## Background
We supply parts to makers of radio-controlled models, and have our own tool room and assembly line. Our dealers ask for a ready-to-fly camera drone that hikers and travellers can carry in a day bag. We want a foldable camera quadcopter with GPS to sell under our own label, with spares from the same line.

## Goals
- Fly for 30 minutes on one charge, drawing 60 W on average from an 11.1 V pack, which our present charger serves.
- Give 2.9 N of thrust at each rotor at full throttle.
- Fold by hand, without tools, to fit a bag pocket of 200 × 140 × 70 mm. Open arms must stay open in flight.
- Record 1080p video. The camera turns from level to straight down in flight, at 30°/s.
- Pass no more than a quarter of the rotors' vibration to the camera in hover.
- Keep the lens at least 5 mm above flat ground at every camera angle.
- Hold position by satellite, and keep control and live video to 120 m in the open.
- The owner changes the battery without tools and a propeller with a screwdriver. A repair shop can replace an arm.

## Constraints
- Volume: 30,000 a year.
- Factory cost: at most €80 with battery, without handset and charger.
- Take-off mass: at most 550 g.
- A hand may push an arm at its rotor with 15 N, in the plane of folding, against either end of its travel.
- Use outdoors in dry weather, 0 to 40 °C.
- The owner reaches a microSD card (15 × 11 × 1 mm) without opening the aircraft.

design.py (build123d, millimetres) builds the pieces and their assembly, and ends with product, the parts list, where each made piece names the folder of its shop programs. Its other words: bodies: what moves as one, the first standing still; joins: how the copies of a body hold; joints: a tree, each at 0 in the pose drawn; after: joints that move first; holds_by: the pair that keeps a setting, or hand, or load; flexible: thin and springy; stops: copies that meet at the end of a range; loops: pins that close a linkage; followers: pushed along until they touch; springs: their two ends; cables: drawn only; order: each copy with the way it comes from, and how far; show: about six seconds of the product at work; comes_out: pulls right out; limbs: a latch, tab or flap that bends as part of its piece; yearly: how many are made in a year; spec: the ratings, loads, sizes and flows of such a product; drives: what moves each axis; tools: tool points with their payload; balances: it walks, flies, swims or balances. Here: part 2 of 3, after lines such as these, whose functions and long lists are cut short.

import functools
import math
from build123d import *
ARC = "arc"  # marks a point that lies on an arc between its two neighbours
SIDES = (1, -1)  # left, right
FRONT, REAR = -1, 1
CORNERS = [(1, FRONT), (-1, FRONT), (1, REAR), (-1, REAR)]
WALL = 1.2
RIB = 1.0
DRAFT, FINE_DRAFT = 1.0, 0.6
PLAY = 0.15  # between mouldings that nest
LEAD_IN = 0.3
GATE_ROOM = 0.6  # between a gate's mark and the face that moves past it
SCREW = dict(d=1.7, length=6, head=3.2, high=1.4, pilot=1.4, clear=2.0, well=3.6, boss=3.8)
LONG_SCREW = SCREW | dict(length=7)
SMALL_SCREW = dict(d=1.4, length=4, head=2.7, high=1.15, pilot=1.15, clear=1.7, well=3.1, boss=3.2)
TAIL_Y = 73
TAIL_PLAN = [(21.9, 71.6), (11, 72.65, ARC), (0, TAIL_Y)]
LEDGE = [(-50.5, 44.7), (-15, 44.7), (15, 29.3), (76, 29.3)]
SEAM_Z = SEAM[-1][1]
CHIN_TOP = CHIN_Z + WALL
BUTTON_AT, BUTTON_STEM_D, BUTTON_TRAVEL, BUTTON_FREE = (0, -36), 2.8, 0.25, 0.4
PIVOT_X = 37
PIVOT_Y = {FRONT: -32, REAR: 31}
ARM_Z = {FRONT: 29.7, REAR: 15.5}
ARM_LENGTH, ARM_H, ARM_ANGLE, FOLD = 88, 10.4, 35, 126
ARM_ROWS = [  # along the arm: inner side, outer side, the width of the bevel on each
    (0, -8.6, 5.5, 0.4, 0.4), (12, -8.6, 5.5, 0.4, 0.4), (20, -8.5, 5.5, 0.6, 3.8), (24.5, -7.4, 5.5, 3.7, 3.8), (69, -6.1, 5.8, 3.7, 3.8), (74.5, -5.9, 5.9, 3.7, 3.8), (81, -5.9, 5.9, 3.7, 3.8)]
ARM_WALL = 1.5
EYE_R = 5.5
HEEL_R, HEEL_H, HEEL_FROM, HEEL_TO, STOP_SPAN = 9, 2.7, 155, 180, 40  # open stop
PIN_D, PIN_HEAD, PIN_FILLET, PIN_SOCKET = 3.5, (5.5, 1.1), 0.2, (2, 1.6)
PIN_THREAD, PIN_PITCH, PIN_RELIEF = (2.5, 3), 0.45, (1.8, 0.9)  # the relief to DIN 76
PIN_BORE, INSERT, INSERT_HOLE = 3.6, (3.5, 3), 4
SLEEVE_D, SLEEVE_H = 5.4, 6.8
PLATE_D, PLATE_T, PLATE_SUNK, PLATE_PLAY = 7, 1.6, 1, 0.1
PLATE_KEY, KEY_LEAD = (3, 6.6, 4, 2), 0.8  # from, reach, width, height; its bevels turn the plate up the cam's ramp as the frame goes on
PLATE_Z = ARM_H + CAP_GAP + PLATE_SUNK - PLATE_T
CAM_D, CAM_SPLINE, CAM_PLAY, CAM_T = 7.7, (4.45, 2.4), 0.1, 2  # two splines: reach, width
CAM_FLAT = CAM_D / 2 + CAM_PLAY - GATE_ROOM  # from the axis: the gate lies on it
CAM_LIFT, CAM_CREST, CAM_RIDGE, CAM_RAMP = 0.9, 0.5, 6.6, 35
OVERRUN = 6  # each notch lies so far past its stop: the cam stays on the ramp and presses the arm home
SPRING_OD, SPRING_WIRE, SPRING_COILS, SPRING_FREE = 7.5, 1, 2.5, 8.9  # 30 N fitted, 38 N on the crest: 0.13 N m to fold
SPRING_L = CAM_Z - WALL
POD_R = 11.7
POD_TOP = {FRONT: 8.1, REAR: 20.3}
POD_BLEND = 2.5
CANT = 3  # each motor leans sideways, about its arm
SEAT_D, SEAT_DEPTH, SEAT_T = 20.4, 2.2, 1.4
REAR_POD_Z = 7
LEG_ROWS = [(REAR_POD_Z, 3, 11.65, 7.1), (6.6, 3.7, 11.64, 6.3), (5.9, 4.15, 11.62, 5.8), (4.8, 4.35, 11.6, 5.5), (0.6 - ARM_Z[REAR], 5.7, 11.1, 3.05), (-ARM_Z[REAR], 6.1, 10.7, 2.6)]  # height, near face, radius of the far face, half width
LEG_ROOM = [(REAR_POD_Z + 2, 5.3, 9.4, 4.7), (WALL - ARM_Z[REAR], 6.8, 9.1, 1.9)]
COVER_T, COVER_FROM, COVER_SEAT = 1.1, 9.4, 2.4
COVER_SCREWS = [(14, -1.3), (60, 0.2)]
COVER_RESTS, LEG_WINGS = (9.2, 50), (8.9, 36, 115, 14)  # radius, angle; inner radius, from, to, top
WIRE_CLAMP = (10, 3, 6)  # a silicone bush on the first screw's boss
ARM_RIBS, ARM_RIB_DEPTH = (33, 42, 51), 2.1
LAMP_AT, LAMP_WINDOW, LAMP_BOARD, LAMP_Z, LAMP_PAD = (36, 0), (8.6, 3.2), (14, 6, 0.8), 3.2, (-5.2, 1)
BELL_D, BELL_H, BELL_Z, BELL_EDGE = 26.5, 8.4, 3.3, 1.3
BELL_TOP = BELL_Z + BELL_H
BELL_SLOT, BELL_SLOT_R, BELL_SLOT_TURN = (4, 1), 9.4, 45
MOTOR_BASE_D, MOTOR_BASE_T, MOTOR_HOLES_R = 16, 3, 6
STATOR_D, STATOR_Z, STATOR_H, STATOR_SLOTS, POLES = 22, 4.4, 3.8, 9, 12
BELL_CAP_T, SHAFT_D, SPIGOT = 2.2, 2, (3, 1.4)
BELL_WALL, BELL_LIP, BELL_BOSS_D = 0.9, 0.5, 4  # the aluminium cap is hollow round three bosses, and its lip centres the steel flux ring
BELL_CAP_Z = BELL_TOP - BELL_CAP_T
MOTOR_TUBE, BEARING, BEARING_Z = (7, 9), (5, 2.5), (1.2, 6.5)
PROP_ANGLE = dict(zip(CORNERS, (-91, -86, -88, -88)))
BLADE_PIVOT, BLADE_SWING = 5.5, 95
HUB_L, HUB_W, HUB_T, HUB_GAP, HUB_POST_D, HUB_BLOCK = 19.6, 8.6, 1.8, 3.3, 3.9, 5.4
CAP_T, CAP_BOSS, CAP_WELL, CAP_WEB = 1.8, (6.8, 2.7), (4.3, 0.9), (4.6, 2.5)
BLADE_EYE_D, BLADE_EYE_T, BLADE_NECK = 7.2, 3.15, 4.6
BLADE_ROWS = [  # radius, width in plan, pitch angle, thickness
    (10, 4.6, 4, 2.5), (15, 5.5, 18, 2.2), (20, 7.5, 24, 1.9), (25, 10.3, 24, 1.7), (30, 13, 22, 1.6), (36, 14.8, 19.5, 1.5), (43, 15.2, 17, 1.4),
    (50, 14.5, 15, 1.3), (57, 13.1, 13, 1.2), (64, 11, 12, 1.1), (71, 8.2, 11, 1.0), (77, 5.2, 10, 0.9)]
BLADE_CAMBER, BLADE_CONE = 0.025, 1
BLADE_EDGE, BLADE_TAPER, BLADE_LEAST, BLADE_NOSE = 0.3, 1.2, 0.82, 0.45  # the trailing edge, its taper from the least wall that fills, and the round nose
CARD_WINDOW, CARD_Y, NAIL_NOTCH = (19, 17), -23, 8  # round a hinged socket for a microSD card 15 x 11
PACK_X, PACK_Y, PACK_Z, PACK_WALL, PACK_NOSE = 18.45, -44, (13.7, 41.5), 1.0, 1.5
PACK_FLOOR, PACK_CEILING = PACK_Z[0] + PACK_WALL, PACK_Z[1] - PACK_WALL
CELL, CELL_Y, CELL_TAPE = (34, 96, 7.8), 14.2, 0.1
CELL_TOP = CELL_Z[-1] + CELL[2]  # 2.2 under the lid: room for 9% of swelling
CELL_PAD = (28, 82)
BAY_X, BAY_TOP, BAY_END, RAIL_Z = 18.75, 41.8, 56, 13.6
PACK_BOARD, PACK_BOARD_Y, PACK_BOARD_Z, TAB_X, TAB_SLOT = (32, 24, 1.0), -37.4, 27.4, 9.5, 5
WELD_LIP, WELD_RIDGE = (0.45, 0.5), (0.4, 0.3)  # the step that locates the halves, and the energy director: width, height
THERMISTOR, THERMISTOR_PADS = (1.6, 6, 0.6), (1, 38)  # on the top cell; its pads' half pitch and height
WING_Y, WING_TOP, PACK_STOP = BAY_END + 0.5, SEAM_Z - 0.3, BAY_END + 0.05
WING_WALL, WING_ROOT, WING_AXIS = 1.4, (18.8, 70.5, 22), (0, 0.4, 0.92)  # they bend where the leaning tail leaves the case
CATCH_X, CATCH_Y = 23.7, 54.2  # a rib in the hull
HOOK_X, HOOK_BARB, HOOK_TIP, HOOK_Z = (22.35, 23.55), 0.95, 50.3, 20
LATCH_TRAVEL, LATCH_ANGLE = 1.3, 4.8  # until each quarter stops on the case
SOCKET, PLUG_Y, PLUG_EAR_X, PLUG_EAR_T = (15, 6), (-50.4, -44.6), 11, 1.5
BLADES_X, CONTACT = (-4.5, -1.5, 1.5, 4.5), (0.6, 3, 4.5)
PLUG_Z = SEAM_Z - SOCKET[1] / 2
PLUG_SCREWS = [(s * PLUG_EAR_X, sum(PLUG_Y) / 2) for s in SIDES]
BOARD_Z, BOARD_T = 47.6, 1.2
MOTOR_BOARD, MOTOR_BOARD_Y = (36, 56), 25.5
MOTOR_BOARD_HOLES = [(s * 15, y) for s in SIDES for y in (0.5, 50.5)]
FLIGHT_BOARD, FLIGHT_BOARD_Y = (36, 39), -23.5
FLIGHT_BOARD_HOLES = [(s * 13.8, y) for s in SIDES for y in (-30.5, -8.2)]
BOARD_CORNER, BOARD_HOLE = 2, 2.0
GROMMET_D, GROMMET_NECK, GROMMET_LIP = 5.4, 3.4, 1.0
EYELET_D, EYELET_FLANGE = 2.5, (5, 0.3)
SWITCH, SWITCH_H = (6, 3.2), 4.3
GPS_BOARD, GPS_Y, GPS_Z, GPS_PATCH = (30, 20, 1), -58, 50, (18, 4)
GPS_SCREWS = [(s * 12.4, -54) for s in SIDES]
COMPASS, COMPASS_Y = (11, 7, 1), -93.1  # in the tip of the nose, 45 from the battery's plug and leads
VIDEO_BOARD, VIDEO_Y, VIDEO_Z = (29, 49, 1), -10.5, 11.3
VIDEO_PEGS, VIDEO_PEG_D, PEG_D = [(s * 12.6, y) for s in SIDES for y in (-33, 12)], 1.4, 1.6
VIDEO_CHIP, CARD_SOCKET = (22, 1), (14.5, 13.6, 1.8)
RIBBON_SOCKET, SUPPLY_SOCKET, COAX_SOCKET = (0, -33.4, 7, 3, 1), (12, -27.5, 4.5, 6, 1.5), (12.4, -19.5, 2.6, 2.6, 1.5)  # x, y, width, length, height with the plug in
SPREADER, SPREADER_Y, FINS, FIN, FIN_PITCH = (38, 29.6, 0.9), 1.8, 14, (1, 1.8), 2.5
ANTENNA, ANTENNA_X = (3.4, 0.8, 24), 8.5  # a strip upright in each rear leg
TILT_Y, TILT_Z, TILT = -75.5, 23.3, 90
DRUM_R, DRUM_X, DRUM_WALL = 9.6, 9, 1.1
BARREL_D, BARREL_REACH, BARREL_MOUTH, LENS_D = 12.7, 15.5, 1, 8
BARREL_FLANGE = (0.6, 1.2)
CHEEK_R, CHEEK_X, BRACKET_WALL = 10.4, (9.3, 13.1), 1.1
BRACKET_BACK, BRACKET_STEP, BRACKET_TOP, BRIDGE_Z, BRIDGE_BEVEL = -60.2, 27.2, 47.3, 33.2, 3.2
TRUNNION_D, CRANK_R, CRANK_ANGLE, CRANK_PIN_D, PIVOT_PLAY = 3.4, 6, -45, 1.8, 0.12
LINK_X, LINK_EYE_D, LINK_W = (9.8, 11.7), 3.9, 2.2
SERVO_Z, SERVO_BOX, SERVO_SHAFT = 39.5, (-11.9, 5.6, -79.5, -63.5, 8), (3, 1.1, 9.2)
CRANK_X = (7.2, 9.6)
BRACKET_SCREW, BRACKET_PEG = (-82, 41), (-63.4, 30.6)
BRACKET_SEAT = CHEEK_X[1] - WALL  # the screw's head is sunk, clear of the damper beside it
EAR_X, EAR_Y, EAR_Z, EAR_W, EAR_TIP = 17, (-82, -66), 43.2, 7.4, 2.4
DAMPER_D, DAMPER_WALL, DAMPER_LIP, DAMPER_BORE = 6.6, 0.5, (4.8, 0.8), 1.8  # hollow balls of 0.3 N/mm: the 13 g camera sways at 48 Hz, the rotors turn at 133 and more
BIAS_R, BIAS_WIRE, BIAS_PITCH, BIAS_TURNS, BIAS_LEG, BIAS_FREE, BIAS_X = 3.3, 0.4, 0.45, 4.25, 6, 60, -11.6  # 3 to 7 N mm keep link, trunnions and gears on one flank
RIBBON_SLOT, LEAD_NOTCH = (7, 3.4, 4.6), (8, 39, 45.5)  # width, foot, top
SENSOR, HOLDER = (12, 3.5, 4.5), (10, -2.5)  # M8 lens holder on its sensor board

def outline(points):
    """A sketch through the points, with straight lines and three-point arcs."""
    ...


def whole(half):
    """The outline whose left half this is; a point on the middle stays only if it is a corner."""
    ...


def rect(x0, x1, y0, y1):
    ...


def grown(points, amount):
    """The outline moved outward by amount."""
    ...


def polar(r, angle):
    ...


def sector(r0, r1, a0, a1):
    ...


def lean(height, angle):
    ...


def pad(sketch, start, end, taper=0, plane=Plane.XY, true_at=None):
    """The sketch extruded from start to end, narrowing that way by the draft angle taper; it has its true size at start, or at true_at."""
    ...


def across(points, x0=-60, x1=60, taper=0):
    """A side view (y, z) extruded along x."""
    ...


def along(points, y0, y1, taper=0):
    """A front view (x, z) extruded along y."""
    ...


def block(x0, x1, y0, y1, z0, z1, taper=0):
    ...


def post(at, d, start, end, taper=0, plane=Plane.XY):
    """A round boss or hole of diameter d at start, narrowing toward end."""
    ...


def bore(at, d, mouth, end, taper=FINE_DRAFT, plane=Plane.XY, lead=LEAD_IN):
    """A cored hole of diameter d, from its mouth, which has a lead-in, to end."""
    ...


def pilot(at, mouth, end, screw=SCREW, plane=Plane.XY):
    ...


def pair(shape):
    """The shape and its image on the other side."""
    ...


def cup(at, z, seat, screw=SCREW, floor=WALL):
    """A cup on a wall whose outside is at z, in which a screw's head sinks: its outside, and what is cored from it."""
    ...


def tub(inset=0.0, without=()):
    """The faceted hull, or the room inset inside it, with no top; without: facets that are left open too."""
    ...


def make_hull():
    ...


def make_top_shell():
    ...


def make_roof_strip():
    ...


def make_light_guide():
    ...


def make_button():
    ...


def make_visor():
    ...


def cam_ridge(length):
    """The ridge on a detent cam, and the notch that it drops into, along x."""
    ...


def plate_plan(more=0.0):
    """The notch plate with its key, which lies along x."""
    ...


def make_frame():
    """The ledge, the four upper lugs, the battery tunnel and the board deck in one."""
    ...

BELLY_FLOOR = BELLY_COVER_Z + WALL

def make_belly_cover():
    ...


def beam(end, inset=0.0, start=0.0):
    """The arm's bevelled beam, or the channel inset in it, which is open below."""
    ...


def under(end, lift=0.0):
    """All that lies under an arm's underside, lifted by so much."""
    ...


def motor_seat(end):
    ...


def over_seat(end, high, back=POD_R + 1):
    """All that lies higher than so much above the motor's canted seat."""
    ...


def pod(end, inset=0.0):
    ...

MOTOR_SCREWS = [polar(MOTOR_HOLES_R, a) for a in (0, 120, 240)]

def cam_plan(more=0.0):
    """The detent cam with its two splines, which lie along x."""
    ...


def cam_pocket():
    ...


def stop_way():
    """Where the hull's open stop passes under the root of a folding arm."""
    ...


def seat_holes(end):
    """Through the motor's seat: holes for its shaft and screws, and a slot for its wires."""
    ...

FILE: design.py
@functools.cache
def arm(end):
    with BuildPart() as part:
        add(beam(end))
        add(pod(end))
        if end == REAR:
            fillet([e for e in part.edges() if ARM_H - 3 < e.bounding_box().min.Z and e.bounding_box().max.Z < ARM_H + 0.1 and e.bounding_box().min.X > ARM_LENGTH - POD_R - 0.1], POD_BLEND)

        # hollow from below, with ribs and bosses
        with BuildPart(mode=Mode.PRIVATE) as room:
            add(beam(end, ARM_WALL, -1))
            add(pod(end, WALL))
            add(over_seat(end, -SEAT_T, POD_R - 0.3), mode=Mode.SUBTRACT)
            add(post((0, 0), 2 * EYE_R + 0.14, 0, ARM_H, -FINE_DRAFT), mode=Mode.SUBTRACT)
            for x in ARM_RIBS:
                add(block(x - RIB / 2, x + RIB / 2, -10, 10, ARM_H - ARM_WALL - ARM_RIB_DEPTH, ARM_H), mode=Mode.SUBTRACT)
            add([post(at, SMALL_SCREW["boss"], COVER_SEAT, ARM_H, -FINE_DRAFT) for at in COVER_SCREWS], mode=Mode.SUBTRACT)
            for s in SIDES if end == FRONT else ():  # rests for the cover's end
                with Locations(Location((ARM_LENGTH, 0, 0), (0, 0, s * COVER_RESTS[1]))):
                    add(block(COVER_RESTS[0], POD_R, -WALL / 2, WALL / 2, COVER_T, ARM_H, -FINE_DRAFT), mode=Mode.SUBTRACT)
        add([room.part, stop_way()], mode=Mode.SUBTRACT)
        add(under(end), mode=Mode.SUBTRACT)
        add([pilot(at, COVER_SEAT, COVER_SEAT + SMALL_SCREW["length"], SMALL_SCREW) for at in COVER_SCREWS], mode=Mode.SUBTRACT)

        # the eye, with its heel and the pocket for spring and cam
        add(post((0, 0), 2 * EYE_R + 0.1, 0, ARM_H, FINE_DRAFT))
        tangent = HEEL_FROM - math.degrees(math.acos(EYE_R / HEEL_R))
        add(pad([(0, 0), polar(EYE_R - 0.2, tangent), *sector(0, HEEL_R, HEEL_FROM, HEEL_TO)[1:4]], 0, HEEL_H))
        add(cam_pocket(), mode=Mode.SUBTRACT)
        add(post((0, 0), SLEEVE_D, WALL - 0.1, SLEEVE_H, FINE_DRAFT))
        add(bore((0, 0), PIN_BORE, 0, SLEEVE_H + 1, 0), mode=Mode.SUBTRACT)

        # the motor's seat
        add(post((ARM_LENGTH, 0), SEAT_D, POD_TOP[end] - SEAT_DEPTH - 1, POD_TOP[end] + 1, -DRAFT) & over_seat(end, 0), mode=Mode.SUBTRACT)
        add(seat_holes(end), mode=Mode.SUBTRACT)
    return part.part


def leg(rows):
    sections = []
    for z, near, r, half in rows:
        x = math.sqrt(r * r - half * half)
        sections.append((Location((ARM_LENGTH, 0, z)) * outline([(near, -half), (x, -half), (r, 0, ARC), (x, half), (near, half)])).outer_wire())
    return Solid.make_loft(sections, ruled=True)


@functools.cache
def cover(end):
    gap = ARM_WALL + PLAY
    rows = [(max(x, COVER_FROM), y0 + gap, y1 - gap) for x, y0, y1, *_ in ARM_ROWS]
    with BuildPart() as part:
        with BuildSketch():
            add(outline([*[(x, y0) for x, y0, _ in rows], *[(x, y1) for x, _, y1 in reversed(rows)]]))
            with Locations((ARM_LENGTH, 0)):
                Circle(POD_R - WALL - PLAY - 0.05)
        extrude(amount=REAR_POD_Z + 2)
        add(under(end, COVER_T), mode=Mode.INTERSECT)
        if end == REAR:  # two wings plug into the pod and take a sideways knock on the leg
            inner, first, last, top = LEG_WINGS
            with Locations((ARM_LENGTH, 0)):
                add([pad(sector(inner, POD_R - WALL - PLAY - 0.1, s * first, s * last), 3, top, FINE_DRAFT) for s in SIDES])
        add(under(end), mode=Mode.SUBTRACT)
        if end == REAR:
            add(leg(LEG_ROWS))
            add(leg(LEG_ROOM), mode=Mode.SUBTRACT)
        for at in COVER_SCREWS:
            outside, cores = cup(at, 0, COVER_SEAT - COVER_T, SMALL_SCREW, COVER_T)
            add(outside)
            add(cores, mode=Mode.SUBTRACT)
        with BuildSketch():
            with Locations(LAMP_AT):
                SlotOverall(*LAMP_WINDOW)
        extrude(amount=COVER_T, mode=Mode.SUBTRACT)
    return part.part


def other_hand(shape):
    with BuildPart() as part:
        add(shape)
        mirror(about=Plane.XZ, mode=Mode.REPLACE)
    return part.part


def make_rear_arm_left():
    return arm(REAR)


def make_rear_arm_right():
    return other_hand(arm(REAR))


def make_front_arm_right():
    return arm(FRONT)


def make_front_arm_left():
    return other_hand(arm(FRONT))


def make_leg_cover_left():
    return cover(REAR)


def make_leg_cover_right():
    return other_hand(cover(REAR))


def make_arm_cover_right():
    return cover(FRONT)


def make_arm_cover_left():
    return other_hand(cover(FRONT))


def make_detent_cam():
    with BuildPart() as cam:
        add(pad(cam_plan(), 0, CAM_T))
        chamfer(cam.edges().group_by(Axis.Z)[0], LEAD_IN)
        add(block(-CAM_D / 2, CAM_D / 2, CAM_FLAT, CAM_D, 0, CAM_T), mode=Mode.SUBTRACT)
        with Locations((0, 0, CAM_T)):
            add(cam_ridge(CAM_RIDGE))
        add(bore((0, 0), PIN_D + 2 * CAM_PLAY, 0, CAM_T + CAM_LIFT + 1, 0), mode=Mode.SUBTRACT)
    return cam.part


PIN_NECK = PLATE_Z + PLATE_T


def make_hinge_pin():  # from its shoulder, which seats on the insert
    r, (head, high), (thread, long), (relief, wide), (flats, deep) = PIN_D / 2, PIN_HEAD, PIN_THREAD, PIN_RELIEF, PIN_SOCKET
    with BuildPart() as pin:
        with BuildSketch(Plane.XZ) as section:
            add(outline([(0, -long), (thread / 2 - LEAD_IN, -long), (thread / 2, LEAD_IN - long), (thread / 2, 0), (r, 0), (r, PIN_NECK), (head / 2, PIN_NECK), (head / 2, PIN_NECK + high), (0, PIN_NECK + high)]))
            fillet([v for v in section.vertices() if v.X > 0 and v.Y > PIN_NECK - PIN_FILLET], PIN_FILLET)
            add(outline(rect(relief / 2, r, -wide, 0)), mode=Mode.SUBTRACT)
        revolve(axis=Axis.Z)
        with BuildSketch(Plane.XY.offset(PIN_NECK + high)):
            RegularPolygon(flats / 2, 6, major_radius=False)
        extrude(amount=-deep, mode=Mode.SUBTRACT)
    return pin.part


def make_notch_plate():
    first, reach, wide, high = PLATE_KEY
    foot = PLATE_T - PLATE_SUNK
    with BuildPart() as plate:
        add(pad(plate_plan(), PLATE_T, foot, 2))
        add(post((0, 0), PLATE_D, PLATE_T, 0, 2))
        add(across(whole([(0, PLATE_T), (wide / 2, PLATE_T), (wide / 2 - KEY_LEAD, foot + high), (0, foot + high)]), 0, reach + 1) & pad(rect(first, reach, -wide, wide), PLATE_T, foot + high + 1, 4))
        for s in SIDES:  # one notch for open, one for folded
            with Locations(Rotation(0, 0, s * (FOLD / 2 + OVERRUN))):
                add(cam_ridge(PLATE_D + 1), mode=Mode.SUBTRACT)
        add(post((0, 0), PIN_D + 0.3, 0, PLATE_T, 4), mode=Mode.SUBTRACT)
        add(post((0, 0), PIN_D + 0.6, PLATE_T, PLATE_T - 2 * PIN_FILLET, 45), mode=Mode.SUBTRACT)  # clears the pin's fillet
    return plate.part


def make_detent_spring():
    with BuildPart() as spring:
        with BuildSketch():
            Circle(SPRING_OD / 2)
            Circle(SPRING_OD / 2 - SPRING_WIRE, mode=Mode.SUBTRACT)
        extrude(amount=SPRING_L)
    return spring.part


def make_lamp_lens():
    long, wide = LAMP_WINDOW
    with BuildPart() as lens:
        with BuildSketch():
            SlotOverall(long - 0.1, wide - 0.1)
        extrude(amount=COVER_T)
        with BuildSketch(Plane.XY.offset(COVER_T)):
            RectangleRounded(LAMP_BOARD[0] - 2, LAMP_BOARD[1], 1)
        extrude(amount=LAMP_Z - COVER_T)
        with BuildSketch(Plane.XY.offset(COVER_T + 1)):
            RectangleRounded(LAMP_BOARD[0] - 4.2, LAMP_BOARD[1] - 2.2, 0.5)
        extrude(amount=LAMP_Z, mode=Mode.SUBTRACT)
    return lens.part


# ---------------------------------------------------------------- propellers

BLADE_Z = HUB_T + HUB_GAP / 2
BLADE_PINS = [(s * BLADE_PIVOT, 0) for s in SIDES]


def make_hub():
    with BuildPart() as hub:
        with BuildSketch():
            SlotOverall(HUB_L, HUB_W)
        extrude(amount=HUB_T)
        with BuildSketch(Plane.XY.offset(HUB_T)):
            Rectangle(HUB_BLOCK, HUB_W)
            with Locations(*BLADE_PINS):
                Circle(BLADE_EYE_D / 2 + GATE_ROOM, mode=Mode.SUBTRACT)
                Circle(HUB_POST_D / 2)
        extrude(amount=HUB_GAP, taper=FINE_DRAFT)
        with BuildSketch(Plane.XY.offset(HUB_T)):  # flutes in both sides
            with Locations((0, HUB_W / 2), (0, -HUB_W / 2)):
                Circle(1.2)
        extrude(amount=HUB_GAP, mode=Mode.SUBTRACT)
        add([post(at, 2.1, -1, 10) for at in BLADE_PINS], mode=Mode.SUBTRACT)
        add(bore((0, 0), SPIGOT[0] + 0.1, 0, SPIGOT[1] + 0.1, 0), mode=Mode.SUBTRACT)  # on the motor's spigot
    return hub.part


def make_hub_cap():
    with BuildPart() as cap:
        with BuildSketch():
            SlotOverall(HUB_L, HUB_W)
        extrude(amount=CAP_T)
        fillet(cap.edges().group_by(Axis.Z)[-1], 0.7)
        with Locations(*BLADE_PINS):
            Cylinder(CAP_BOSS[0] / 2, CAP_BOSS[1], align=(Align.CENTER, Align.CENTER, Align.MIN))
        fillet(cap.edges().group_by(Axis.Z)[-1], 0.5)
        add(block(-BLADE_PIVOT, BLADE_PIVOT, -CAP_WEB[0] / 2, CAP_WEB[0] / 2, CAP_T - 0.1, CAP_WEB[1], 10))
        with Locations(Plane.XY.offset(CAP_BOSS[1])), Locations(*BLADE_PINS):
            CounterBoreHole(1.1, CAP_WELL[0] / 2, CAP_BOSS[1] - CAP_WELL[1])
    return cap.part


def aerofoil(row, share, side):
    """A point on the upper (1) or lower (-1) face of a blade, or on its camber line (0), at a share of the width from the trailing edge."""
    r, wide, pitch, thick = row
    bulge = math.sin(math.pi * share**1.6) ** 0.8 if 0 < share < 1 else 0
    least = max(BLADE_LEAST / math.cos(math.radians(pitch)), thick - 1.2)
    high = least + (thick - least) * bulge if 0 < share < 1 else least - BLADE_LEAST + BLADE_EDGE
    y = (share - 0.5) * wide
    camber = BLADE_CAMBER * (wide - BLADE_NECK) * 4 * share * (1 - share)
    return Vector(r - BLADE_PIVOT, y, lean(r - BLADE_ROWS[0][0], BLADE_CONE) + lean(y, pitch) + camber + side * high / 2)


def shares(row):
    """Across a section: the trailing edge, the end of its taper, the back, the start of the nose, and the leading edge."""
    first, last = BLADE_TAPER / row[1], 1 - BLADE_NOSE / row[1]
    return [0, *(first + (last - first) * k / 4 for k in range(5)), 1]


def make_blade_ccw():
    sections = []
    for row in BLADE_ROWS:
        top, foot = ([aerofoil(row, s, side) for s in shares(row)] for side in SIDES)
        backs = [Edge.make_spline(points[1:-1], parameters=list(range(5))) for points in (top, foot)]
        nose = Edge.make_three_point_arc(top[-2], aerofoil(row, 1, 0), foot[-2])
        sections.append(Wire([Edge.make_line(top[0], top[1]), backs[0], nose, backs[1], Edge.make_line(foot[1], foot[0]), Edge.make_line(foot[0], top[0])]))
    with BuildPart() as blade:
        add(Solid.make_loft(sections))
        with BuildSketch():
            Circle(BLADE_EYE_D / 2)
            Rectangle(BLADE_ROWS[0][0] - BLADE_PIVOT + 0.3, BLADE_NECK + 0.2, align=(Align.MIN, Align.CENTER))
        extrude(amount=BLADE_EYE_T / 2, both=True)
        add(bore((0, 0), HUB_POST_D + 0.15, -BLADE_EYE_T / 2, BLADE_EYE_T), mode=Mode.SUBTRACT)
    return blade.part


def make_blade_cw():
    return other_hand(make_blade_ccw())


# ---------------------------------------------------------------- camera
# The drum and what it carries lie about the tilt axis, x; the lens looks along -y.

CRANK_PIN = polar(CRANK_R, CRANK_ANGLE)
BIAS_SPAN = math.degrees(math.acos((BIAS_R + (BIAS_WIRE + CRANK_PIN_D) / 2) / CRANK_R))  # from where a leg leaves the coil to its pin
BIAS_START = CRANK_ANGLE - BIAS_SPAN - 360 * BIAS_TURNS
BIAS_PEG = polar(CRANK_R, BIAS_START - BIAS_SPAN)


def drum_openings():
    """The hole for the lens barrel, and the ribbon's slot behind it."""
    wide, z0, z1 = RIBBON_SLOT
    return [post((0, 0), BARREL_D + 0.1, DRUM_R / 2, 2 * DRUM_R, 0, Plane.XZ), *pair(across(rect(DRUM_R / 2 + 1, DRUM_R + 2, z0, z1), 0, wide / 2, DRAFT))]


def drum_half(s):
    with BuildPart() as half:
        add(post((0, 0), 2 * DRUM_R, 0, s * DRUM_X, DRAFT, Plane.YZ))
        add(post((0, 0), 2 * (DRUM_R - DRUM_WALL), 0, s * (DRUM_X - DRUM_WALL), DRAFT, Plane.YZ), mode=Mode.SUBTRACT)
        add(post((0, 0), TRUNNION_D, s * (DRUM_X - 0.2), s * (CHEEK_X[1] - BRACKET_WALL - 0.3), 0, Plane.YZ))
        # a cradle for the camera module
        inner, wall = HOLDER[0] / 2 + 0.05, s * (DRUM_X - DRUM_WALL + 0.2)
        for z in (inner, -inner - WALL):
            add(across(rect(HOLDER[1] + 1.5, SENSOR[1] - 0.05, z, z + WALL), wall, s * 3, FINE_DRAFT))
        add(across(rect(0, WALL, -inner - 0.2, inner + 0.2), wall, s * inner))
        add(across(rect(SENSOR[2] + 0.05, SENSOR[2] + 0.05 + WALL, -4, 1), wall, s * 3, FINE_DRAFT))
        add(drum_openings(), mode=Mode.SUBTRACT)
        mouth = half.edges().filter_by(GeomType.BSPLINE).filter_by(lambda e: (e @ 0.5).Y < 0 and math.hypot((e @ 0.5).Y, (e @ 0.5).Z) > DRUM_R - 0.3)
        chamfer(mouth, 0.45)  # blunts the feather edge round the barrel
        if s > 0:
            add(post(CRANK_PIN, CRANK_PIN_D + 1.2, DRUM_X - 0.2, LINK_X[0] - 0.1, 0, Plane.YZ))
        add(post(CRANK_PIN, CRANK_PIN_D, s * (DRUM_X - 0.2), s * LINK_X[1], 0, Plane.YZ))  # for the link, or the bias spring
    return half.part


def make_drum_left():
    return drum_half(1)


def make_drum_right():
    return drum_half(-1)


def make_lens_barrel():
    r, inner, front, back = BARREL_D / 2, LENS_D / 2 + 0.05, -BARREL_REACH, HOLDER[1] - 0.1
    lip, thick = BARREL_FLANGE
    with BuildPart() as barrel:
        with BuildSketch(Plane.XY):
            add(outline([(inner, front + BARREL_MOUTH), (inner + 0.5, front), (r - 0.45, front), (r - 0.15, front + 0.3), (r, back - thick), (r + lip, back - thick), (r + lip, back), (inner + 0.3, back)]))
        revolve(axis=Axis.Y)
    return barrel.part


def bracket_outline():
    front, rear = TILT_Y - CHEEK_R, TILT_Y + CHEEK_R
    return [(front, BRACKET_TOP), (front, TILT_Z), (TILT_Y, TILT_Z - CHEEK_R, ARC), (rear, TILT_Z), (rear + 1, BRACKET_STEP - 1.4, ARC), (rear + 3.6, BRACKET_STEP), (BRACKET_BACK, BRACKET_STEP), (BRACKET_BACK, BRACKET_TOP)]


def bracket_openings():
    """The drum's window, under a bridge with bevelled corners, and the notch for the leads."""
    x, b = CHEEK_X[0], BRIDGE_BEVEL
    window = along(whole([(0, 0), (x, 0), (x, BRIDGE_Z - b), (x - b, BRIDGE_Z), (0, BRIDGE_Z + lean(x - b, DRAFT))]), TILT_Y - 2 * CHEEK_R, TILT_Y)
    foot = across(rect(TILT_Y - 1, TILT_Y + CHEEK_R + 1.3, 0, BRACKET_STEP + 2), 0, x, DRAFT)
    wide, z0, z1 = LEAD_NOTCH
    return [window, *pair(foot), *pair(across(rect(BRACKET_BACK - 2, BRACKET_BACK + 1, z0, z1), 0, wide / 2, DRAFT))]


def bracket_half(s):
    inside, boss_end = CHEEK_X[1] - BRACKET_WALL, BRACKET_SEAT - BRACKET_WALL
    x0, x1, y0, y1, high = SERVO_BOX
    z0, z1 = SERVO_Z - high / 2, SERVO_Z + high / 2
    yz = lambda at, d, a, b, taper=0: post(at, d, a, b, taper, Plane.YZ)
    with BuildPart() as half:
        add(across(bracket_outline(), 0, s * CHEEK_X[1], FINE_DRAFT))
        add(across(grown(bracket_outline(), -BRACKET_WALL), 0, s * inside, FINE_DRAFT), mode=Mode.SUBTRACT)
        add(bracket_openings(), mode=Mode.SUBTRACT)

        # bearing, servo seat, screw boss, peg and ears
        x = CHEEK_X[0]
        add(yz((TILT_Y, TILT_Z), TRUNNION_D + 2.3, s * (inside + 0.2), s * x))
        add(bore((TILT_Y, TILT_Z), TRUNNION_D + PIVOT_PLAY, s * x, s * inside, 0, Plane.YZ), mode=Mode.SUBTRACT)
        add(yz(BRACKET_PEG, 4, s * (inside + 0.2), 0, FINE_DRAFT))
        if s < 0:
            add(across(rect(y0 - WALL, y1 + WALL, z0 - WALL, z1 + WALL), -inside - 0.2, -4, FINE_DRAFT))
            add(across(rect(y0 - 0.05, y1 + 0.05, z0 - 0.05, z1 + 0.05), -inside, 0, -FINE_DRAFT), mode=Mode.SUBTRACT)
            add(yz(BRACKET_SCREW, SMALL_SCREW["boss"] + 0.4, -inside - 0.2, boss_end, FINE_DRAFT))
            add(pilot(BRACKET_SCREW, boss_end, boss_end - SMALL_SCREW["length"], SMALL_SCREW, Plane.YZ), mode=Mode.SUBTRACT)
            add(yz((TILT_Y + BIAS_PEG[0], TILT_Z + BIAS_PEG[1]), CRANK_PIN_D, -inside - 0.2, -x))
            add(bore(BRACKET_PEG, PEG_D + 0.1, 0, -3, 0, Plane.YZ, 0.2), mode=Mode.SUBTRACT)
        else:
            add(across(rect(y1 - 2, y1 - 2 + RIB, z0, z1), inside + 0.2, x1 + 0.05, FINE_DRAFT))
            (y, z), r, front = BRACKET_SCREW, SMALL_SCREW["well"] / 2 + RIB, TILT_Y - CHEEK_R + BRACKET_WALL / 2
            add(across([(front, z - r), (y, z - r), (y + r, z, ARC), (y, z + r), (front, z + r)], inside + 0.2, boss_end, FINE_DRAFT))
            add([yz(BRACKET_SCREW, SMALL_SCREW["well"], BRACKET_SEAT, CHEEK_X[1] + 1, -FINE_DRAFT), yz(BRACKET_SCREW, SMALL_SCREW["clear"], boss_end - 1, CHEEK_X[1])], mode=Mode.SUBTRACT)
            add(yz(BRACKET_PEG, PEG_D, 0.5, -2.5))
        for y in EAR_Y:
            add(pad(rect(y - EAR_W / 2, y + EAR_W / 2, EAR_Z, EAR_Z + BOARD_T), s * (inside + 0.3), s * (EAR_X + EAR_TIP), FINE_DRAFT, Plane.YZ, s * (EAR_X - GROMMET_D / 2)))
        with BuildSketch(Plane.XY.offset(EAR_Z - 1)):
            with Locations(*[(s * (EAR_X + EAR_TIP), y) for y in EAR_Y]):
                SlotCenterToCenter(2 * EAR_TIP, GROMMET_NECK)
        extrude(amount=BOARD_T + 2, mode=Mode.SUBTRACT)
    return half.part


def make_bracket_left():
    return bracket_half(1)


def make_bracket_right():
    return bracket_half(-1)


def servo_shaft(more=0.0):
    """The servo's output shaft, with its flat."""
    d, flat, _ = SERVO_SHAFT
    r, flat = d / 2 + more, flat + more
    half = math.sqrt(r * r - flat * flat)
    return [(-flat, half), (r, 0, ARC), (-flat, -half)]

def make_servo_crank():  # along z, with its pin on x
    high = CRANK_X[1] - CRANK_X[0]
    with BuildPart() as crank:
        with BuildSketch():
            Circle(SERVO_SHAFT[0] / 2 + 1.1)
            with Locations((CRANK_R / 2, 0)):
                SlotCenterToCenter(CRANK_R, CRANK_PIN_D + 1.6)
            add(outline(servo_shaft(-0.05)), mode=Mode.SUBTRACT)
        extrude(amount=high)
        add(post((CRANK_R, 0), CRANK_PIN_D, high, LINK_X[1] - CRANK_X[0]))
    return crank.part


def make_tilt_link():  # along x, from the drum's pin to the crank's
    ends = [(0, 0), (SERVO_Z - TILT_Z, 0)]
    with BuildPart() as link:
        with BuildSketch():
            Rectangle(ends[1][0], LINK_W, align=(Align.MIN, Align.CENTER))
            with Locations(*ends):
                Circle(LINK_EYE_D / 2)
                Circle((CRANK_PIN_D + PIVOT_PLAY) / 2, mode=Mode.SUBTRACT)
        extrude(amount=LINK_X[1] - LINK_X[0])
    return link.part


def bias_way():
    """The bias spring about z: the tip of the bracket's leg, both ends of the coil, and the tip of the drum's leg."""
    first, last = (Vector(*polar(BIAS_R, BIAS_START + 360 * turns), BIAS_PITCH * turns) for turns in (0, BIAS_TURNS))
    ahead = lambda point: Vector(-point.Y, point.X, 0) * (BIAS_LEG / BIAS_R)
    return first - ahead(first), first, last, last + ahead(last)


def make_bias_spring():
    tip, first, last, end = bias_way()
    with BuildPart() as spring:
        coil = Edge.make_helix(BIAS_PITCH, BIAS_PITCH * BIAS_TURNS, BIAS_R).rotate(Axis.Z, BIAS_START)
        with BuildSketch(Plane(first, z_dir=coil % 0)):
            Circle(BIAS_WIRE / 2)
        sweep(path=coil, is_frenet=True)
        for face, way in zip(spring.faces().filter_by(GeomType.PLANE).sort_by(Axis.Z), (tip - first, end - last)):
            add(Solid.extrude(face, way))
    return spring.part


# ---------------------------------------------------------------- battery case: all but its end

def pack_plan(inset=0.0, back=90):
    x, y, bevel = PACK_X - inset, PACK_Y + inset, PACK_NOSE - 0.6 * inset
    return [(-x + bevel, y), (x - bevel, y), (x, y + bevel), (x, back), (-x, back), (-x, y + bevel)]


def pack_side(inset=0.0):
    """The case seen from the side, with the bevels that lead it into the bay; behind the hull the tail carries it on below."""
    y, low, high, bevel = PACK_Y + inset, PACK_Z[0] + inset, PACK_Z[1] - inset, PACK_NOSE - 0.6 * inset
    floor = [(90, low)] if inset else [(PACK_STOP, low), (PACK_STOP, 0), (90, 0)]
    return across([(y - 1, low + bevel + 1), (y + bevel, low), *floor, (90, high), (y + bevel, high), (y - 1, high - bevel - 1)])


def socket_window():
    return block(-SOCKET[0] / 2 - 0.05, SOCKET[0] / 2 + 0.05, PACK_Y - 1, PACK_Y + 2, PLUG_Z - 0.05, PLUG_Z + SOCKET[1] + 0.05)


CELL_FRONT, CELL_END = CELL_Y - CELL[1] / 2, CELL_Y + CELL[1] / 2


def bulkheads(edge, root):
    """In each half: a ribbed wall at each end of the cells, the front one with slots for their tabs, and grooves for the board."""
    x, front, back, slot = PACK_X - 0.5, CELL_FRONT - 0.2, CELL_END + 0.2, (TAB_X - TAB_SLOT / 2, TAB_X + TAB_SLOT / 2)
    board, ahead = PACK_BOARD_Y + PLAY, PACK_BOARD_Y - PACK_BOARD[2] - PLAY
    middle = whole([(0, front), (slot[0], front), (slot[0], board), (slot[0] - RIB, board), (slot[0] - RIB, front - RIB), (0, front - RIB)])
    side = [(slot[1], front), (x, front), (x, front - RIB), (slot[1] + RIB, front - RIB), (slot[1] + RIB, board), (slot[1], board)]
    rear = whole([(0, back), (x, back), (x, back + RIB), (10, back + RIB), (10, TAIL_Y - 1.2), (10 - RIB, TAIL_Y - 1.2), (10 - RIB, back + RIB), (0, back + RIB)])
    walls = [pad(plan, edge, root, -FINE_DRAFT) for plan in (middle, rear)]
    return walls + [wall for plan in (side, rect(PACK_BOARD[0] / 2 - 1, x, ahead - RIB, ahead)) for wall in pair(pad(plan, edge, root, -FINE_DRAFT))]


def weld_lips(more=0.0):
    wide, high = WELD_LIP
    return pair(block(PACK_X - PACK_WALL - more, PACK_X - PACK_WALL + wide + more, CELL_FRONT + 1 - more, CELL_END - 1 + more, SEAM_Z - 0.2, SEAM_Z + high + more))


def wing_room(inset=WING_WALL):
    """Inside the left quarter, open above, below and ahead."""
    return tub(inset, ("belly", "rise", "bilge", "rear bilge")) & pad(rect(PACK_X + 0.05 - (WING_WALL - inset), 30, BAY_END - 5, 90), SEAM_Z + 1, 5, FINE_DRAFT, true_at=SEAM_Z)


def wing():
    """The left quarter: a tongue that springs on the tail's wall, its hook, and a front wall that stops it on the case."""
    (x0, x1), catch, slant = HOOK_X, CATCH_Y - 0.1, lean(WING_TOP, FINE_DRAFT)
    front = [(WING_Y, WING_TOP), (WING_Y + WALL, WING_TOP), (WING_Y + WALL + slant, 0), (WING_Y + slant, 0)]
    with BuildPart() as part:
        add(across([front[0], (90, WING_TOP), (90, 0), front[-1]], PACK_X - 0.6, 30))
        add(wing_room(), mode=Mode.SUBTRACT)
        add(across(front, PACK_X + LATCH_TRAVEL, 30))
        add(tub(), mode=Mode.INTERSECT)
        add(pad([(x0, WING_Y + 0.5), (x0, HOOK_TIP), (x1 - 0.4, HOOK_TIP), (x1 + HOOK_BARB, catch - 0.8), (x1 + HOOK_BARB, catch), (x1, catch), (x1, WING_Y + 0.5)], WING_TOP, HOOK_Z, FINE_DRAFT))
    return part.part


def make_battery_tray():
    with BuildPart() as tray:
        add(pad(pack_plan(), SEAM_Z, 5, FINE_DRAFT) & pack_side() & tub())
        add(pad(pack_plan(PACK_WALL), SEAM_Z + 1, 5, FINE_DRAFT, true_at=SEAM_Z) & pack_side(PACK_WALL) & tub(WALL), mode=Mode.SUBTRACT)
        add([wall & tub(WALL / 2) for wall in bulkheads(SEAM_Z - 0.3, PACK_FLOOR - 0.2)])
        add(pair(block(5, 15, PACK_BOARD_Y - PACK_BOARD[2] - 0.1, PACK_BOARD_Y + 0.1, PACK_FLOOR - 0.2, PACK_BOARD_Z - PACK_BOARD[1] / 2)))
        add(weld_lips())
        add(socket_window(), mode=Mode.SUBTRACT)
        add(pair(wing()))
    return tray.part


def tail(inset=0.0):
    """The upper part of the tail, which the battery's end carries on."""
    return pad(grown(whole([(0, 0), (30, 0), (30, TAIL_PLAN[0][1] - 1), *TAIL_PLAN]), -inset), SEAM_Z - 1, 50, FINE_DRAFT, true_at=BAY_TOP)


def make_battery_lid():
    with BuildPart() as lid:
        add(pad(pack_plan(), SEAM_Z, 50, FINE_DRAFT) & pack_side())
        with BuildPart(mode=Mode.PRIVATE) as beyond:
            add(block(-30, 30, TAIL_Y - 10, 95, SEAM_Z - 1, 50))
            add(tail(), mode=Mode.SUBTRACT)
            add(tub() & block(-30, 30, 0, 90, SEAM_Z - 1, LEDGE[-1][1]), mode=Mode.SUBTRACT)
        add(beyond.part, mode=Mode.SUBTRACT)
        add(pad(pack_plan(PACK_WALL, TAIL_Y - 1.9), SEAM_Z - 1, 50, FINE_DRAFT, true_at=SEAM_Z) & pack_side(PACK_WALL), mode=Mode.SUBTRACT)
        add([socket_window(), *weld_lips(0.05)], mode=Mode.SUBTRACT)
        add(bulkheads(SEAM_Z + 0.3, PACK_CEILING + 0.2))
        for s in SIDES:  # tongues that locate it lengthwise in the tray
            add(block(s * 9, s * 15, PACK_Y + PACK_WALL + 0.05, PACK_Y + 2 * PACK_WALL, SEAM_Z - 1.5, SEAM_Z + 1))
            add(block(s * 9, s * 15, PACK_Y + 0.5, PACK_Y + 2 * PACK_WALL, SEAM_Z + 0.5, PACK_Z[1], -FINE_DRAFT) & pack_side(PACK_WALL / 2))
            add(block(s * 2, s * 7, TAIL_Y - 2.8, TAIL_Y - 1.5, SEAM_Z - 1.5, PACK_CEILING + 0.2, -FINE_DRAFT))
        add(weld_ridges())
    return lid.part


def weld_ridges():
    """The energy director round the lid's rim, drawn into the tray's rim, with which it melts together."""
    (wide, high), x = WELD_RIDGE, PACK_X - (PACK_WALL - WELD_LIP[0]) / 2 + 0.03
    ridge = lambda at: [(at - wide / 2, SEAM_Z), (at, SEAM_Z - high), (at + wide / 2, SEAM_Z)]
    sides = pair(along(ridge(x), PACK_Y + PACK_NOSE + 0.5, TAIL_Y - 1))
    return [*sides, *pair(across(ridge(PACK_Y + PACK_WALL / 2), SOCKET[0] / 2 + 0.5, PACK_X - PACK_NOSE - 0.5)), across(ridge(TAIL_Y - 0.1), -x + 0.5, x - 0.5)]


# ---------------------------------------------------------------- boards and the heat spreader

def bare_board(wide, long, thick, holes=(), d=BOARD_HOLE, corner=BOARD_CORNER):
    with BuildPart() as board:
        with BuildSketch():
            RectangleRounded(wide, long, corner)
            if holes:
                with Locations(*holes):
                    Circle(d / 2, mode=Mode.SUBTRACT)
        extrude(amount=thick)
    return board.part


def make_motor_board():
    return bare_board(*MOTOR_BOARD, BOARD_T, [(x, y - MOTOR_BOARD_Y) for x, y in MOTOR_BOARD_HOLES])


def make_flight_board():
    return bare_board(*FLIGHT_BOARD, BOARD_T, [(x, y - FLIGHT_BOARD_Y) for x, y in FLIGHT_BOARD_HOLES], GROMMET_NECK)


def make_battery_board():
    return bare_board(*PACK_BOARD, corner=1)


def make_lamp_board():
    return bare_board(*LAMP_BOARD, corner=1)


def spreader_section():
    """Across the extruded heat spreader (x, z): its base, and the fins that hang out of the belly."""
    (wide, _, base), (thick, high) = SPREADER, FIN
    middles = [FIN_PITCH * (k - (FINS - 1) / 2) for k in range(FINS)]
    fins = [point for x in middles for point in ((x - thick / 2, 0), (x - thick / 2, -high), (x + thick / 2, -high), (x + thick / 2, 0))]
    return [(-wide / 2, base), (-wide / 2, 0), *fins, (wide / 2, 0), (wide / 2, base)]


def make_heat_spreader():
    return along(spreader_section(), -SPREADER[1] / 2, SPREADER[1] / 2)


# ---------------------------------------------------------------- bought parts

def turned(points):
    """A half section (r, z) revolved about z."""
    with BuildPart() as part:
        with BuildSketch(Plane.XZ):
            add(outline(points))
        revolve(axis=Axis.Z)
    return part.part


def pan_screw(d, length, head, high, point):
    with BuildPart() as screw:
        add(turned([(0, -length), (0.11 * d if point > 0.5 else d / 2 - point, -length), (d / 2, point - length), (d / 2, 0), (head / 2, 0), (head / 2, 0.5 * high), (0.3 * head, high), (0, high)]))
        with BuildSketch(Plane.XY.offset(high)):
            with PolarLocations(0, 2, angular_range=180):
                Rectangle(0.52 * head, 0.13 * head)
        extrude(amount=-0.55 * high, mode=Mode.SUBTRACT)
    return screw.part


def make_screw():
    return pan_screw(SCREW["d"], SCREW["length"], SCREW["head"], SCREW["high"], 0.8 * SCREW["d"])


def make_long_screw():
    return pan_screw(SCREW["d"], LONG_SCREW["length"], SCREW["head"], SCREW["high"], 0.8 * SCREW["d"])


def make_small_screw():
    return pan_screw(SMALL_SCREW["d"], SMALL_SCREW["length"], SMALL_SCREW["head"], SMALL_SCREW["high"], 0.8 * SMALL_SCREW["d"])


def make_motor_screw():
    return pan_screw(2, 4, 4, 1.6, 0.25)


def make_propeller_screw():
    return pan_screw(2, 8, 4, 1.6, 0.25)


def make_hinge_insert():
    return turned(rect(PIN_THREAD[0] / 2, INSERT[0] / 2, -INSERT[1], 0))


def make_wire_clamp():
    outer, inner, high = WIRE_CLAMP
    return turned(rect(inner / 2, outer / 2, 0, high))


def make_grommet():
    r, neck, hole, top = GROMMET_D / 2, GROMMET_NECK / 2, EYELET_D / 2, BOARD_T + GROMMET_LIP
    return turned([(hole, -GROMMET_LIP), (r, -GROMMET_LIP), (r, 0), (neck, 0), (neck, BOARD_T), (r, BOARD_T), (r, top), (hole, top)])


def make_damper():  # from the chin's top to the ear's underside
    (lip, thick), neck, hole, high = DAMPER_LIP, GROMMET_NECK / 2, DAMPER_BORE / 2, EAR_Z - CHIN_TOP
    outside = [(lip / 2 - 0.5, -WALL - thick), (lip / 2, -WALL), (neck, -WALL), (neck, 0), (lip / 2, 0), (DAMPER_D / 2, high / 2, ARC), (lip / 2, high), (neck, high), (neck, high + BOARD_T), (lip / 2, high + BOARD_T), (lip / 2, high + BOARD_T + thick)]
    inside = [(hole, high + BOARD_T + thick), (hole, high - DAMPER_WALL), (lip / 2 - 0.25, high - DAMPER_WALL), (DAMPER_D / 2 - DAMPER_WALL, high / 2, ARC), (lip / 2 - 0.25, DAMPER_WALL), (hole, DAMPER_WALL), (hole, -WALL - thick)]
    return turned(outside + inside)


EYELET_TOP = BOARD_T + GROMMET_LIP + EYELET_FLANGE[1]


def make_eyelet():
    hole, r, rim, neck = SCREW["d"] / 2 + 0.05, EYELET_D / 2, EYELET_FLANGE[0] / 2, BOARD_T + GROMMET_LIP
    return turned([(hole, -GROMMET_LIP), (r, -GROMMET_LIP), (r, neck), (rim, neck), (rim, EYELET_TOP), (hole, EYELET_TOP)])


def make_motor_base():
    (tube, high), (seat, wide) = MOTOR_TUBE, BEARING
    low, up = BEARING_Z
    with BuildPart() as base:
        add(turned([(seat / 2, 0), (MOTOR_BASE_D / 2, 0), (MOTOR_BASE_D / 2, MOTOR_BASE_T), (tube / 2, MOTOR_BASE_T), (tube / 2, high), (seat / 2, high), (seat / 2, up), (2, up), (2, low + wide), (seat / 2, low + wide)]))
        with Locations(*MOTOR_SCREWS):
            Cylinder(1, 2 * MOTOR_BASE_T, mode=Mode.SUBTRACT)
    return base.part


TOOTH, YOKE_R, SHOE_R = 1.7, 4.8, STATOR_D / 2 - 0.9


def make_motor_stator():
    with BuildPart() as stator:
        with BuildSketch(Plane.XY.offset(STATOR_Z)):
            Circle(YOKE_R)
            with PolarLocations(0, STATOR_SLOTS):
                Rectangle(SHOE_R + 0.3, TOOTH, align=(Align.MIN, Align.CENTER))
                add(outline(sector(SHOE_R, STATOR_D / 2, -15, 15)))
            Circle(MOTOR_TUBE[0] / 2, mode=Mode.SUBTRACT)
        extrude(amount=STATOR_H)
    return stator.part


def make_motor_winding():
    r0, r1, turns = YOKE_R + 0.4, SHOE_R - 0.4, 0.85
    with BuildPart() as winding:
        with BuildSketch(Plane.XY.offset(STATOR_Z - turns)):
            Circle(r0 + 0.5)
            Circle(r0 - 0.3, mode=Mode.SUBTRACT)
        extrude(amount=turns - 0.1)
        with BuildPart(mode=Mode.PRIVATE) as coil:
            with BuildSketch(Plane.YZ.offset(r0)):
                with Locations((0, STATOR_Z + STATOR_H / 2)):
                    RectangleRounded(TOOTH + 2 * turns, STATOR_H + 2 * turns + 0.1, turns)
                    Rectangle(TOOTH + 0.04, STATOR_H + 0.04, mode=Mode.SUBTRACT)
            extrude(amount=r1 - r0)
        with PolarLocations(0, STATOR_SLOTS):
            add(coil.part)
    return winding.part


def make_motor_bearing():
    return turned(rect(SHAFT_D / 2, BEARING[0] / 2, 0, BEARING[1]))


def make_motor_bell():
    r, shaft, cap, clip = BELL_D / 2, SHAFT_D / 2, BELL_CAP_Z, BEARING_Z[0] - 0.05
    ring, web = r - BELL_WALL, BELL_TOP - BELL_WALL
    with BuildPart() as bell:
        add(turned([(0, 0.3), (shaft, 0.3), (shaft, clip - 0.4), (1.7, clip - 0.4), (1.7, clip), (shaft, clip), (shaft, MOTOR_TUBE[1] + 0.05), (1.5, MOTOR_TUBE[1] + 0.05), (1.5, cap), (BELL_BOSS_D / 2, cap), (BELL_BOSS_D / 2, web),
                    (ring - BELL_LIP, web), (ring - BELL_LIP, cap - BELL_LIP), (ring, cap - BELL_LIP), (ring, cap), (r, cap), (r, BELL_TOP), (SPIGOT[0] / 2, BELL_TOP), (SPIGOT[0] / 2, BELL_TOP + SPIGOT[1]), (0, BELL_TOP + SPIGOT[1])]))
        fillet(bell.edges().filter_by(GeomType.CIRCLE).filter_by(lambda e: e.radius > r - 0.01).sort_by(Axis.Z)[-1], BELL_EDGE)
        with BuildSketch(Plane.XY.offset(cap)):
            with Locations(*BLADE_PINS):
                Circle(BELL_BOSS_D / 2)
        extrude(amount=web - cap)
        with BuildSketch(Plane.XY.offset(BELL_TOP)):
            with PolarLocations(BELL_SLOT_R, 4, 45):
                SlotOverall(*BELL_SLOT, rotation=-BELL_SLOT_TURN)
            with Locations(*BLADE_PINS):
                Circle(1)
        extrude(amount=-BELL_CAP_T, mode=Mode.SUBTRACT)
    return bell.part


def make_motor_flux_ring():
    return turned(rect(BELL_D / 2 - BELL_WALL, BELL_D / 2, BELL_Z, BELL_CAP_Z))


def make_motor_magnets():
    r = BELL_D / 2 - BELL_WALL
    with BuildPart() as magnets:
        with BuildSketch(Plane.XY.offset(STATOR_Z - 0.4)):
            Circle(r)
            Circle(r - 0.2, mode=Mode.SUBTRACT)
            with PolarLocations(0, POLES):
                add(outline(sector(STATOR_D / 2 + 0.25, r - 0.1, -12.5, 12.5)))
        extrude(amount=STATOR_H + 0.8)
    return magnets.part


def make_servo():
    x0, x1, y0, y1, high = SERVO_BOX
    with BuildPart() as servo:
        add(block(x0, x1, y0, y1, SERVO_Z - high / 2, SERVO_Z + high / 2))
        add(post((TILT_Y, SERVO_Z), high - 1, x1, CRANK_X[0] - 0.2, 0, Plane.YZ))
        add(post((TILT_Y, SERVO_Z), SERVO_SHAFT[0] + 0.05, x1 - 3, CRANK_X[0], 0, Plane.YZ), mode=Mode.SUBTRACT)
    return servo.part


def make_servo_output():  # along z from the crank's face
    with BuildPart() as shaft:
        add(post((0, 0), SERVO_SHAFT[0], SERVO_BOX[1] - 3 - CRANK_X[0] + 0.05, 0))
        add(pad(servo_shaft(), 0, SERVO_SHAFT[2] - CRANK_X[0]))
    return shaft.part


def make_camera_module():
    half, holder = SENSOR[0] / 2, HOLDER[0] / 2
    with BuildPart() as module:
        add(block(-half, half, SENSOR[1], SENSOR[2], -half, half))
        add(block(-holder, holder, HOLDER[1], SENSOR[1], -holder, holder))
        with BuildSketch():  # the lens, with its domed front glass
            front = 1.3 - BARREL_REACH
            add(outline([(0, HOLDER[1]), (LENS_D / 2, HOLDER[1]), (LENS_D / 2, front), (3.2, front), (1.6, front - 0.5, ARC), (0, front - 0.65)]))
        revolve(axis=Axis.Y)
    return module.part


def make_cell():
    with BuildPart() as cell:
        Box(*CELL, align=(Align.CENTER, Align.CENTER, Align.MIN))
        fillet(cell.edges().filter_by(Axis.Y), 1.5)
    return cell.part


def make_cell_pad():  # as squeezed
    return block(-CELL_PAD[0] / 2, CELL_PAD[0] / 2, -CELL_PAD[1] / 2, CELL_PAD[1] / 2, 0, PACK_CEILING - CELL_TOP)


def make_thermistor():
    wide, long, thick = THERMISTOR
    return block(-wide / 2, wide / 2, -long / 2, long / 2, 0, thick)


def contacts(more=0.0):
    thick, high, long = CONTACT
    return [block(x - thick / 2 - more, x + thick / 2 + more, PLUG_Y[1] - 0.1, PLUG_Y[1] + long + more, SEAM_Z - high / 2 - more, SEAM_Z + high / 2 + more) for x in BLADES_X]


def make_battery_socket():
    with BuildPart() as socket:
        add(block(-SOCKET[0] / 2, SOCKET[0] / 2, PACK_Y - 0.3, PACK_BOARD_Y - PACK_BOARD[2], PLUG_Z, PLUG_Z + SOCKET[1]))
        add(contacts(0.02), mode=Mode.SUBTRACT)
    return socket.part


def make_battery_plug():
    with BuildPart() as plug:
        add(block(-SOCKET[0] / 2, SOCKET[0] / 2, *PLUG_Y, PLUG_Z, PLUG_Z + SOCKET[1]))
        add(block(-PLUG_EAR_X - 2.5, PLUG_EAR_X + 2.5, *PLUG_Y, PLUG_Z, PLUG_Z + PLUG_EAR_T))
        add(contacts())
        add([post(at, SCREW["clear"], 0, 40) for at in PLUG_SCREWS], mode=Mode.SUBTRACT)
    return plug.part


def make_gps_module():
    with BuildPart() as module:
        add(bare_board(*GPS_BOARD, [(x, y - GPS_Y) for x, y in GPS_SCREWS]))
        add(block(-6, 6, -7, 8, -2, 0))
    return module.part


def make_gps_patch():
    with BuildPart() as patch:
        with BuildSketch():
            RectangleRounded(GPS_PATCH[0], GPS_PATCH[0], 2)
        extrude(amount=GPS_PATCH[1])
        add(post((0, 1.5), 2, GPS_PATCH[1], GPS_PATCH[1] + 0.5))
    return patch.part


def make_video_module():
    chip, high = VIDEO_CHIP
    with BuildPart() as module:
        add(bare_board(*VIDEO_BOARD, [(x, y - VIDEO_Y) for x, y in VIDEO_PEGS], PEG_D + 0.1, 1))
        # all on its underside: processor and radio under one shield, the hinged microSD socket, and three sockets with their plugs in
        for x, y, *size in ((0, SPREADER_Y, chip, chip, high), (0, CARD_Y, *CARD_SOCKET), RIBBON_SOCKET, SUPPLY_SOCKET, COAX_SOCKET):
            with Locations((x, y - VIDEO_Y, 0)):
                Box(*size, align=(Align.CENTER, Align.CENTER, Align.MAX))
    return module.part


PAD_Z = BELLY_FLOOR + SPREADER[2]


def make_thermal_pad():  # as squeezed
    return block(-VIDEO_CHIP[0] / 2, VIDEO_CHIP[0] / 2, -VIDEO_CHIP[0] / 2, VIDEO_CHIP[0] / 2, 0, VIDEO_Z - VIDEO_CHIP[1] - PAD_Z)


def make_antenna():
    wide, thick, long = ANTENNA
    return block(-thick / 2, thick / 2, -wide / 2, wide / 2, 0, long)


def make_compass_module():
    with BuildPart() as module:
        add(bare_board(*COMPASS, corner=0.5))
        with Locations((0, 0, COMPASS[2])):
            Box(3, 3, 1, align=(Align.CENTER, Align.CENTER, Align.MIN))
    return module.part


def make_switch():
    side, high = SWITCH
    with BuildPart() as switch:
        Box(side, side, high, align=(Align.CENTER, Align.CENTER, Align.MIN))
        add(post((0, 0), 3.5, high - 1 - BUTTON_TRAVEL, high + 1), mode=Mode.SUBTRACT)
    return switch.part


def make_switch_plunger():
    return post((0, 0), 3.4, SWITCH[1] - 1, SWITCH_H)


# ---------------------------------------------------------------- places

OVER = (180, 0, 0)  # a screw that goes in from below
ABOUT_X = Location(Plane.YZ)  # a piece's z along the product's x, its x along y
TILT_AT = (0, TILT_Y, TILT_Z)
BIAS_PLACE = Location((BIAS_X, TILT_Y, TILT_Z)) * ABOUT_X
THERMISTOR_AT = (TAB_X, CELL_FRONT + 0.2 + THERMISTOR[1] / 2, CELL_TOP)
ANTENNA_AT = (ARM_LENGTH + ANTENNA_X, 0, LEG_ROOM[1][0])


def hand(corner):
    """1 where the arm is as drawn and its rotor turns anticlockwise, -1 for the mirror image."""
    return corner[0] * corner[1]


def arm_place(corner):
    s, end = corner
    return Location((s * PIVOT_X, PIVOT_Y[end], ARM_Z[end]), (0, 0, end * ARM_ANGLE if s > 0 else 180 - end * ARM_ANGLE))


def on_arm(corner, x, y, z, turn=(0, 0, 0)):
    return arm_place(corner) * Location((x, hand(corner) * y, z), turn)


def motor_place(corner):
    return on_arm(corner, *motor_seat(corner[1]).position, (hand(corner) * CANT, 0, 0))


def rotor_place(corner, z=0.0):
    return motor_place(corner) * Location((0, 0, z), (0, 0, hand(corner) * PROP_ANGLE[corner]))


def blade_place(corner, k):
    return rotor_place(corner, BELL_TOP + BLADE_Z) * Location((0, 0, 0), (0, 0, 180 * k)) * Location((BLADE_PIVOT, 0, 0))


def crank_place():
    return Location((CRANK_X[0], TILT_Y, SERVO_Z)) * ABOUT_X * Location((0, 0, 0), (0, 0, CRANK_ANGLE))


if __name__ == "__main__":
    screw, long_screw, small_screw, motor_screw, propeller_screw, grommet = make_screw(), make_long_screw(), make_small_screw(), make_motor_screw(), make_propeller_screw(), make_grommet()
    plate, insert, wire_clamp, eyelet, damper = make_notch_plate(), make_hinge_insert(), make_wire_clamp(), make_eyelet(), make_damper()
    pin, spring, cam, lens, lamp = make_hinge_pin(), make_detent_spring(), make_detent_cam(), make_lamp_lens(), make_lamp_board()
    base, stator, winding, bearing, bell, flux_ring, magnets = make_motor_base(), make_motor_stator(), make_motor_winding(), make_motor_bearing(), make_motor_bell(), make_motor_flux_ring(), make_motor_magnets()
    hub, hub_cap, blade_ccw, blade_cw, cell, antenna = make_hub(), make_hub_cap(), make_blade_ccw(), make_blade_cw(), make_cell(), make_antenna()
    assembly = Compound(children=[
        Location() * make_hull(),  # Hull-1
        Location() * make_frame(),  # Frame-1
        Location() * make_top_shell(),  # Top shell-1
        Location() * make_roof_strip(),  # Roof strip-1
        Location() * make_light_guide(),  # Light guide-1
        Location() * make_button(),  # Button-1
        Location() * make_visor(),  # Visor-1
        Location() * make_belly_cover(),  # Belly cover-1
        arm_place(CORNERS[0]) * make_front_arm_left(),  # Front arm left-1
        arm_place(CORNERS[1]) * make_front_arm_right(),  # Front arm right-1
        arm_place(CORNERS[2]) * make_rear_arm_left(),  # Rear arm left-1
        arm_place(CORNERS[3]) * make_rear_arm_right(),  # Rear arm right-1
        arm_place(CORNERS[0]) * make_arm_cover_left(),  # Arm cover left-1
        arm_place(CORNERS[1]) * make_arm_cover_right(),  # Arm cover right-1
        arm_place(CORNERS[2]) * make_leg_cover_left(),  # Leg cover left-1
        arm_place(CORNERS[3]) * make_leg_cover_right(),  # Leg cover right-1
        *[on_arm(c, *at, COVER_SEAT - COVER_T, OVER) * small_screw for c in CORNERS for at in COVER_SCREWS],  # Cover screw
        *[on_arm(c, *LAMP_AT, 0) * lens for c in CORNERS],  # Lamp lens
        *[on_arm(c, *LAMP_AT, LAMP_Z + LAMP_BOARD[2], OVER) * lamp for c in CORNERS],  # Lamp board
        *[on_arm(c, *COVER_SCREWS[0], COVER_SEAT) * wire_clamp for c in CORNERS],  # Wire clamp
        *[arm_place(c) * pin for c in CORNERS],  # Hinge pin
        *[arm_place(c) * insert for c in CORNERS],  # Hinge insert
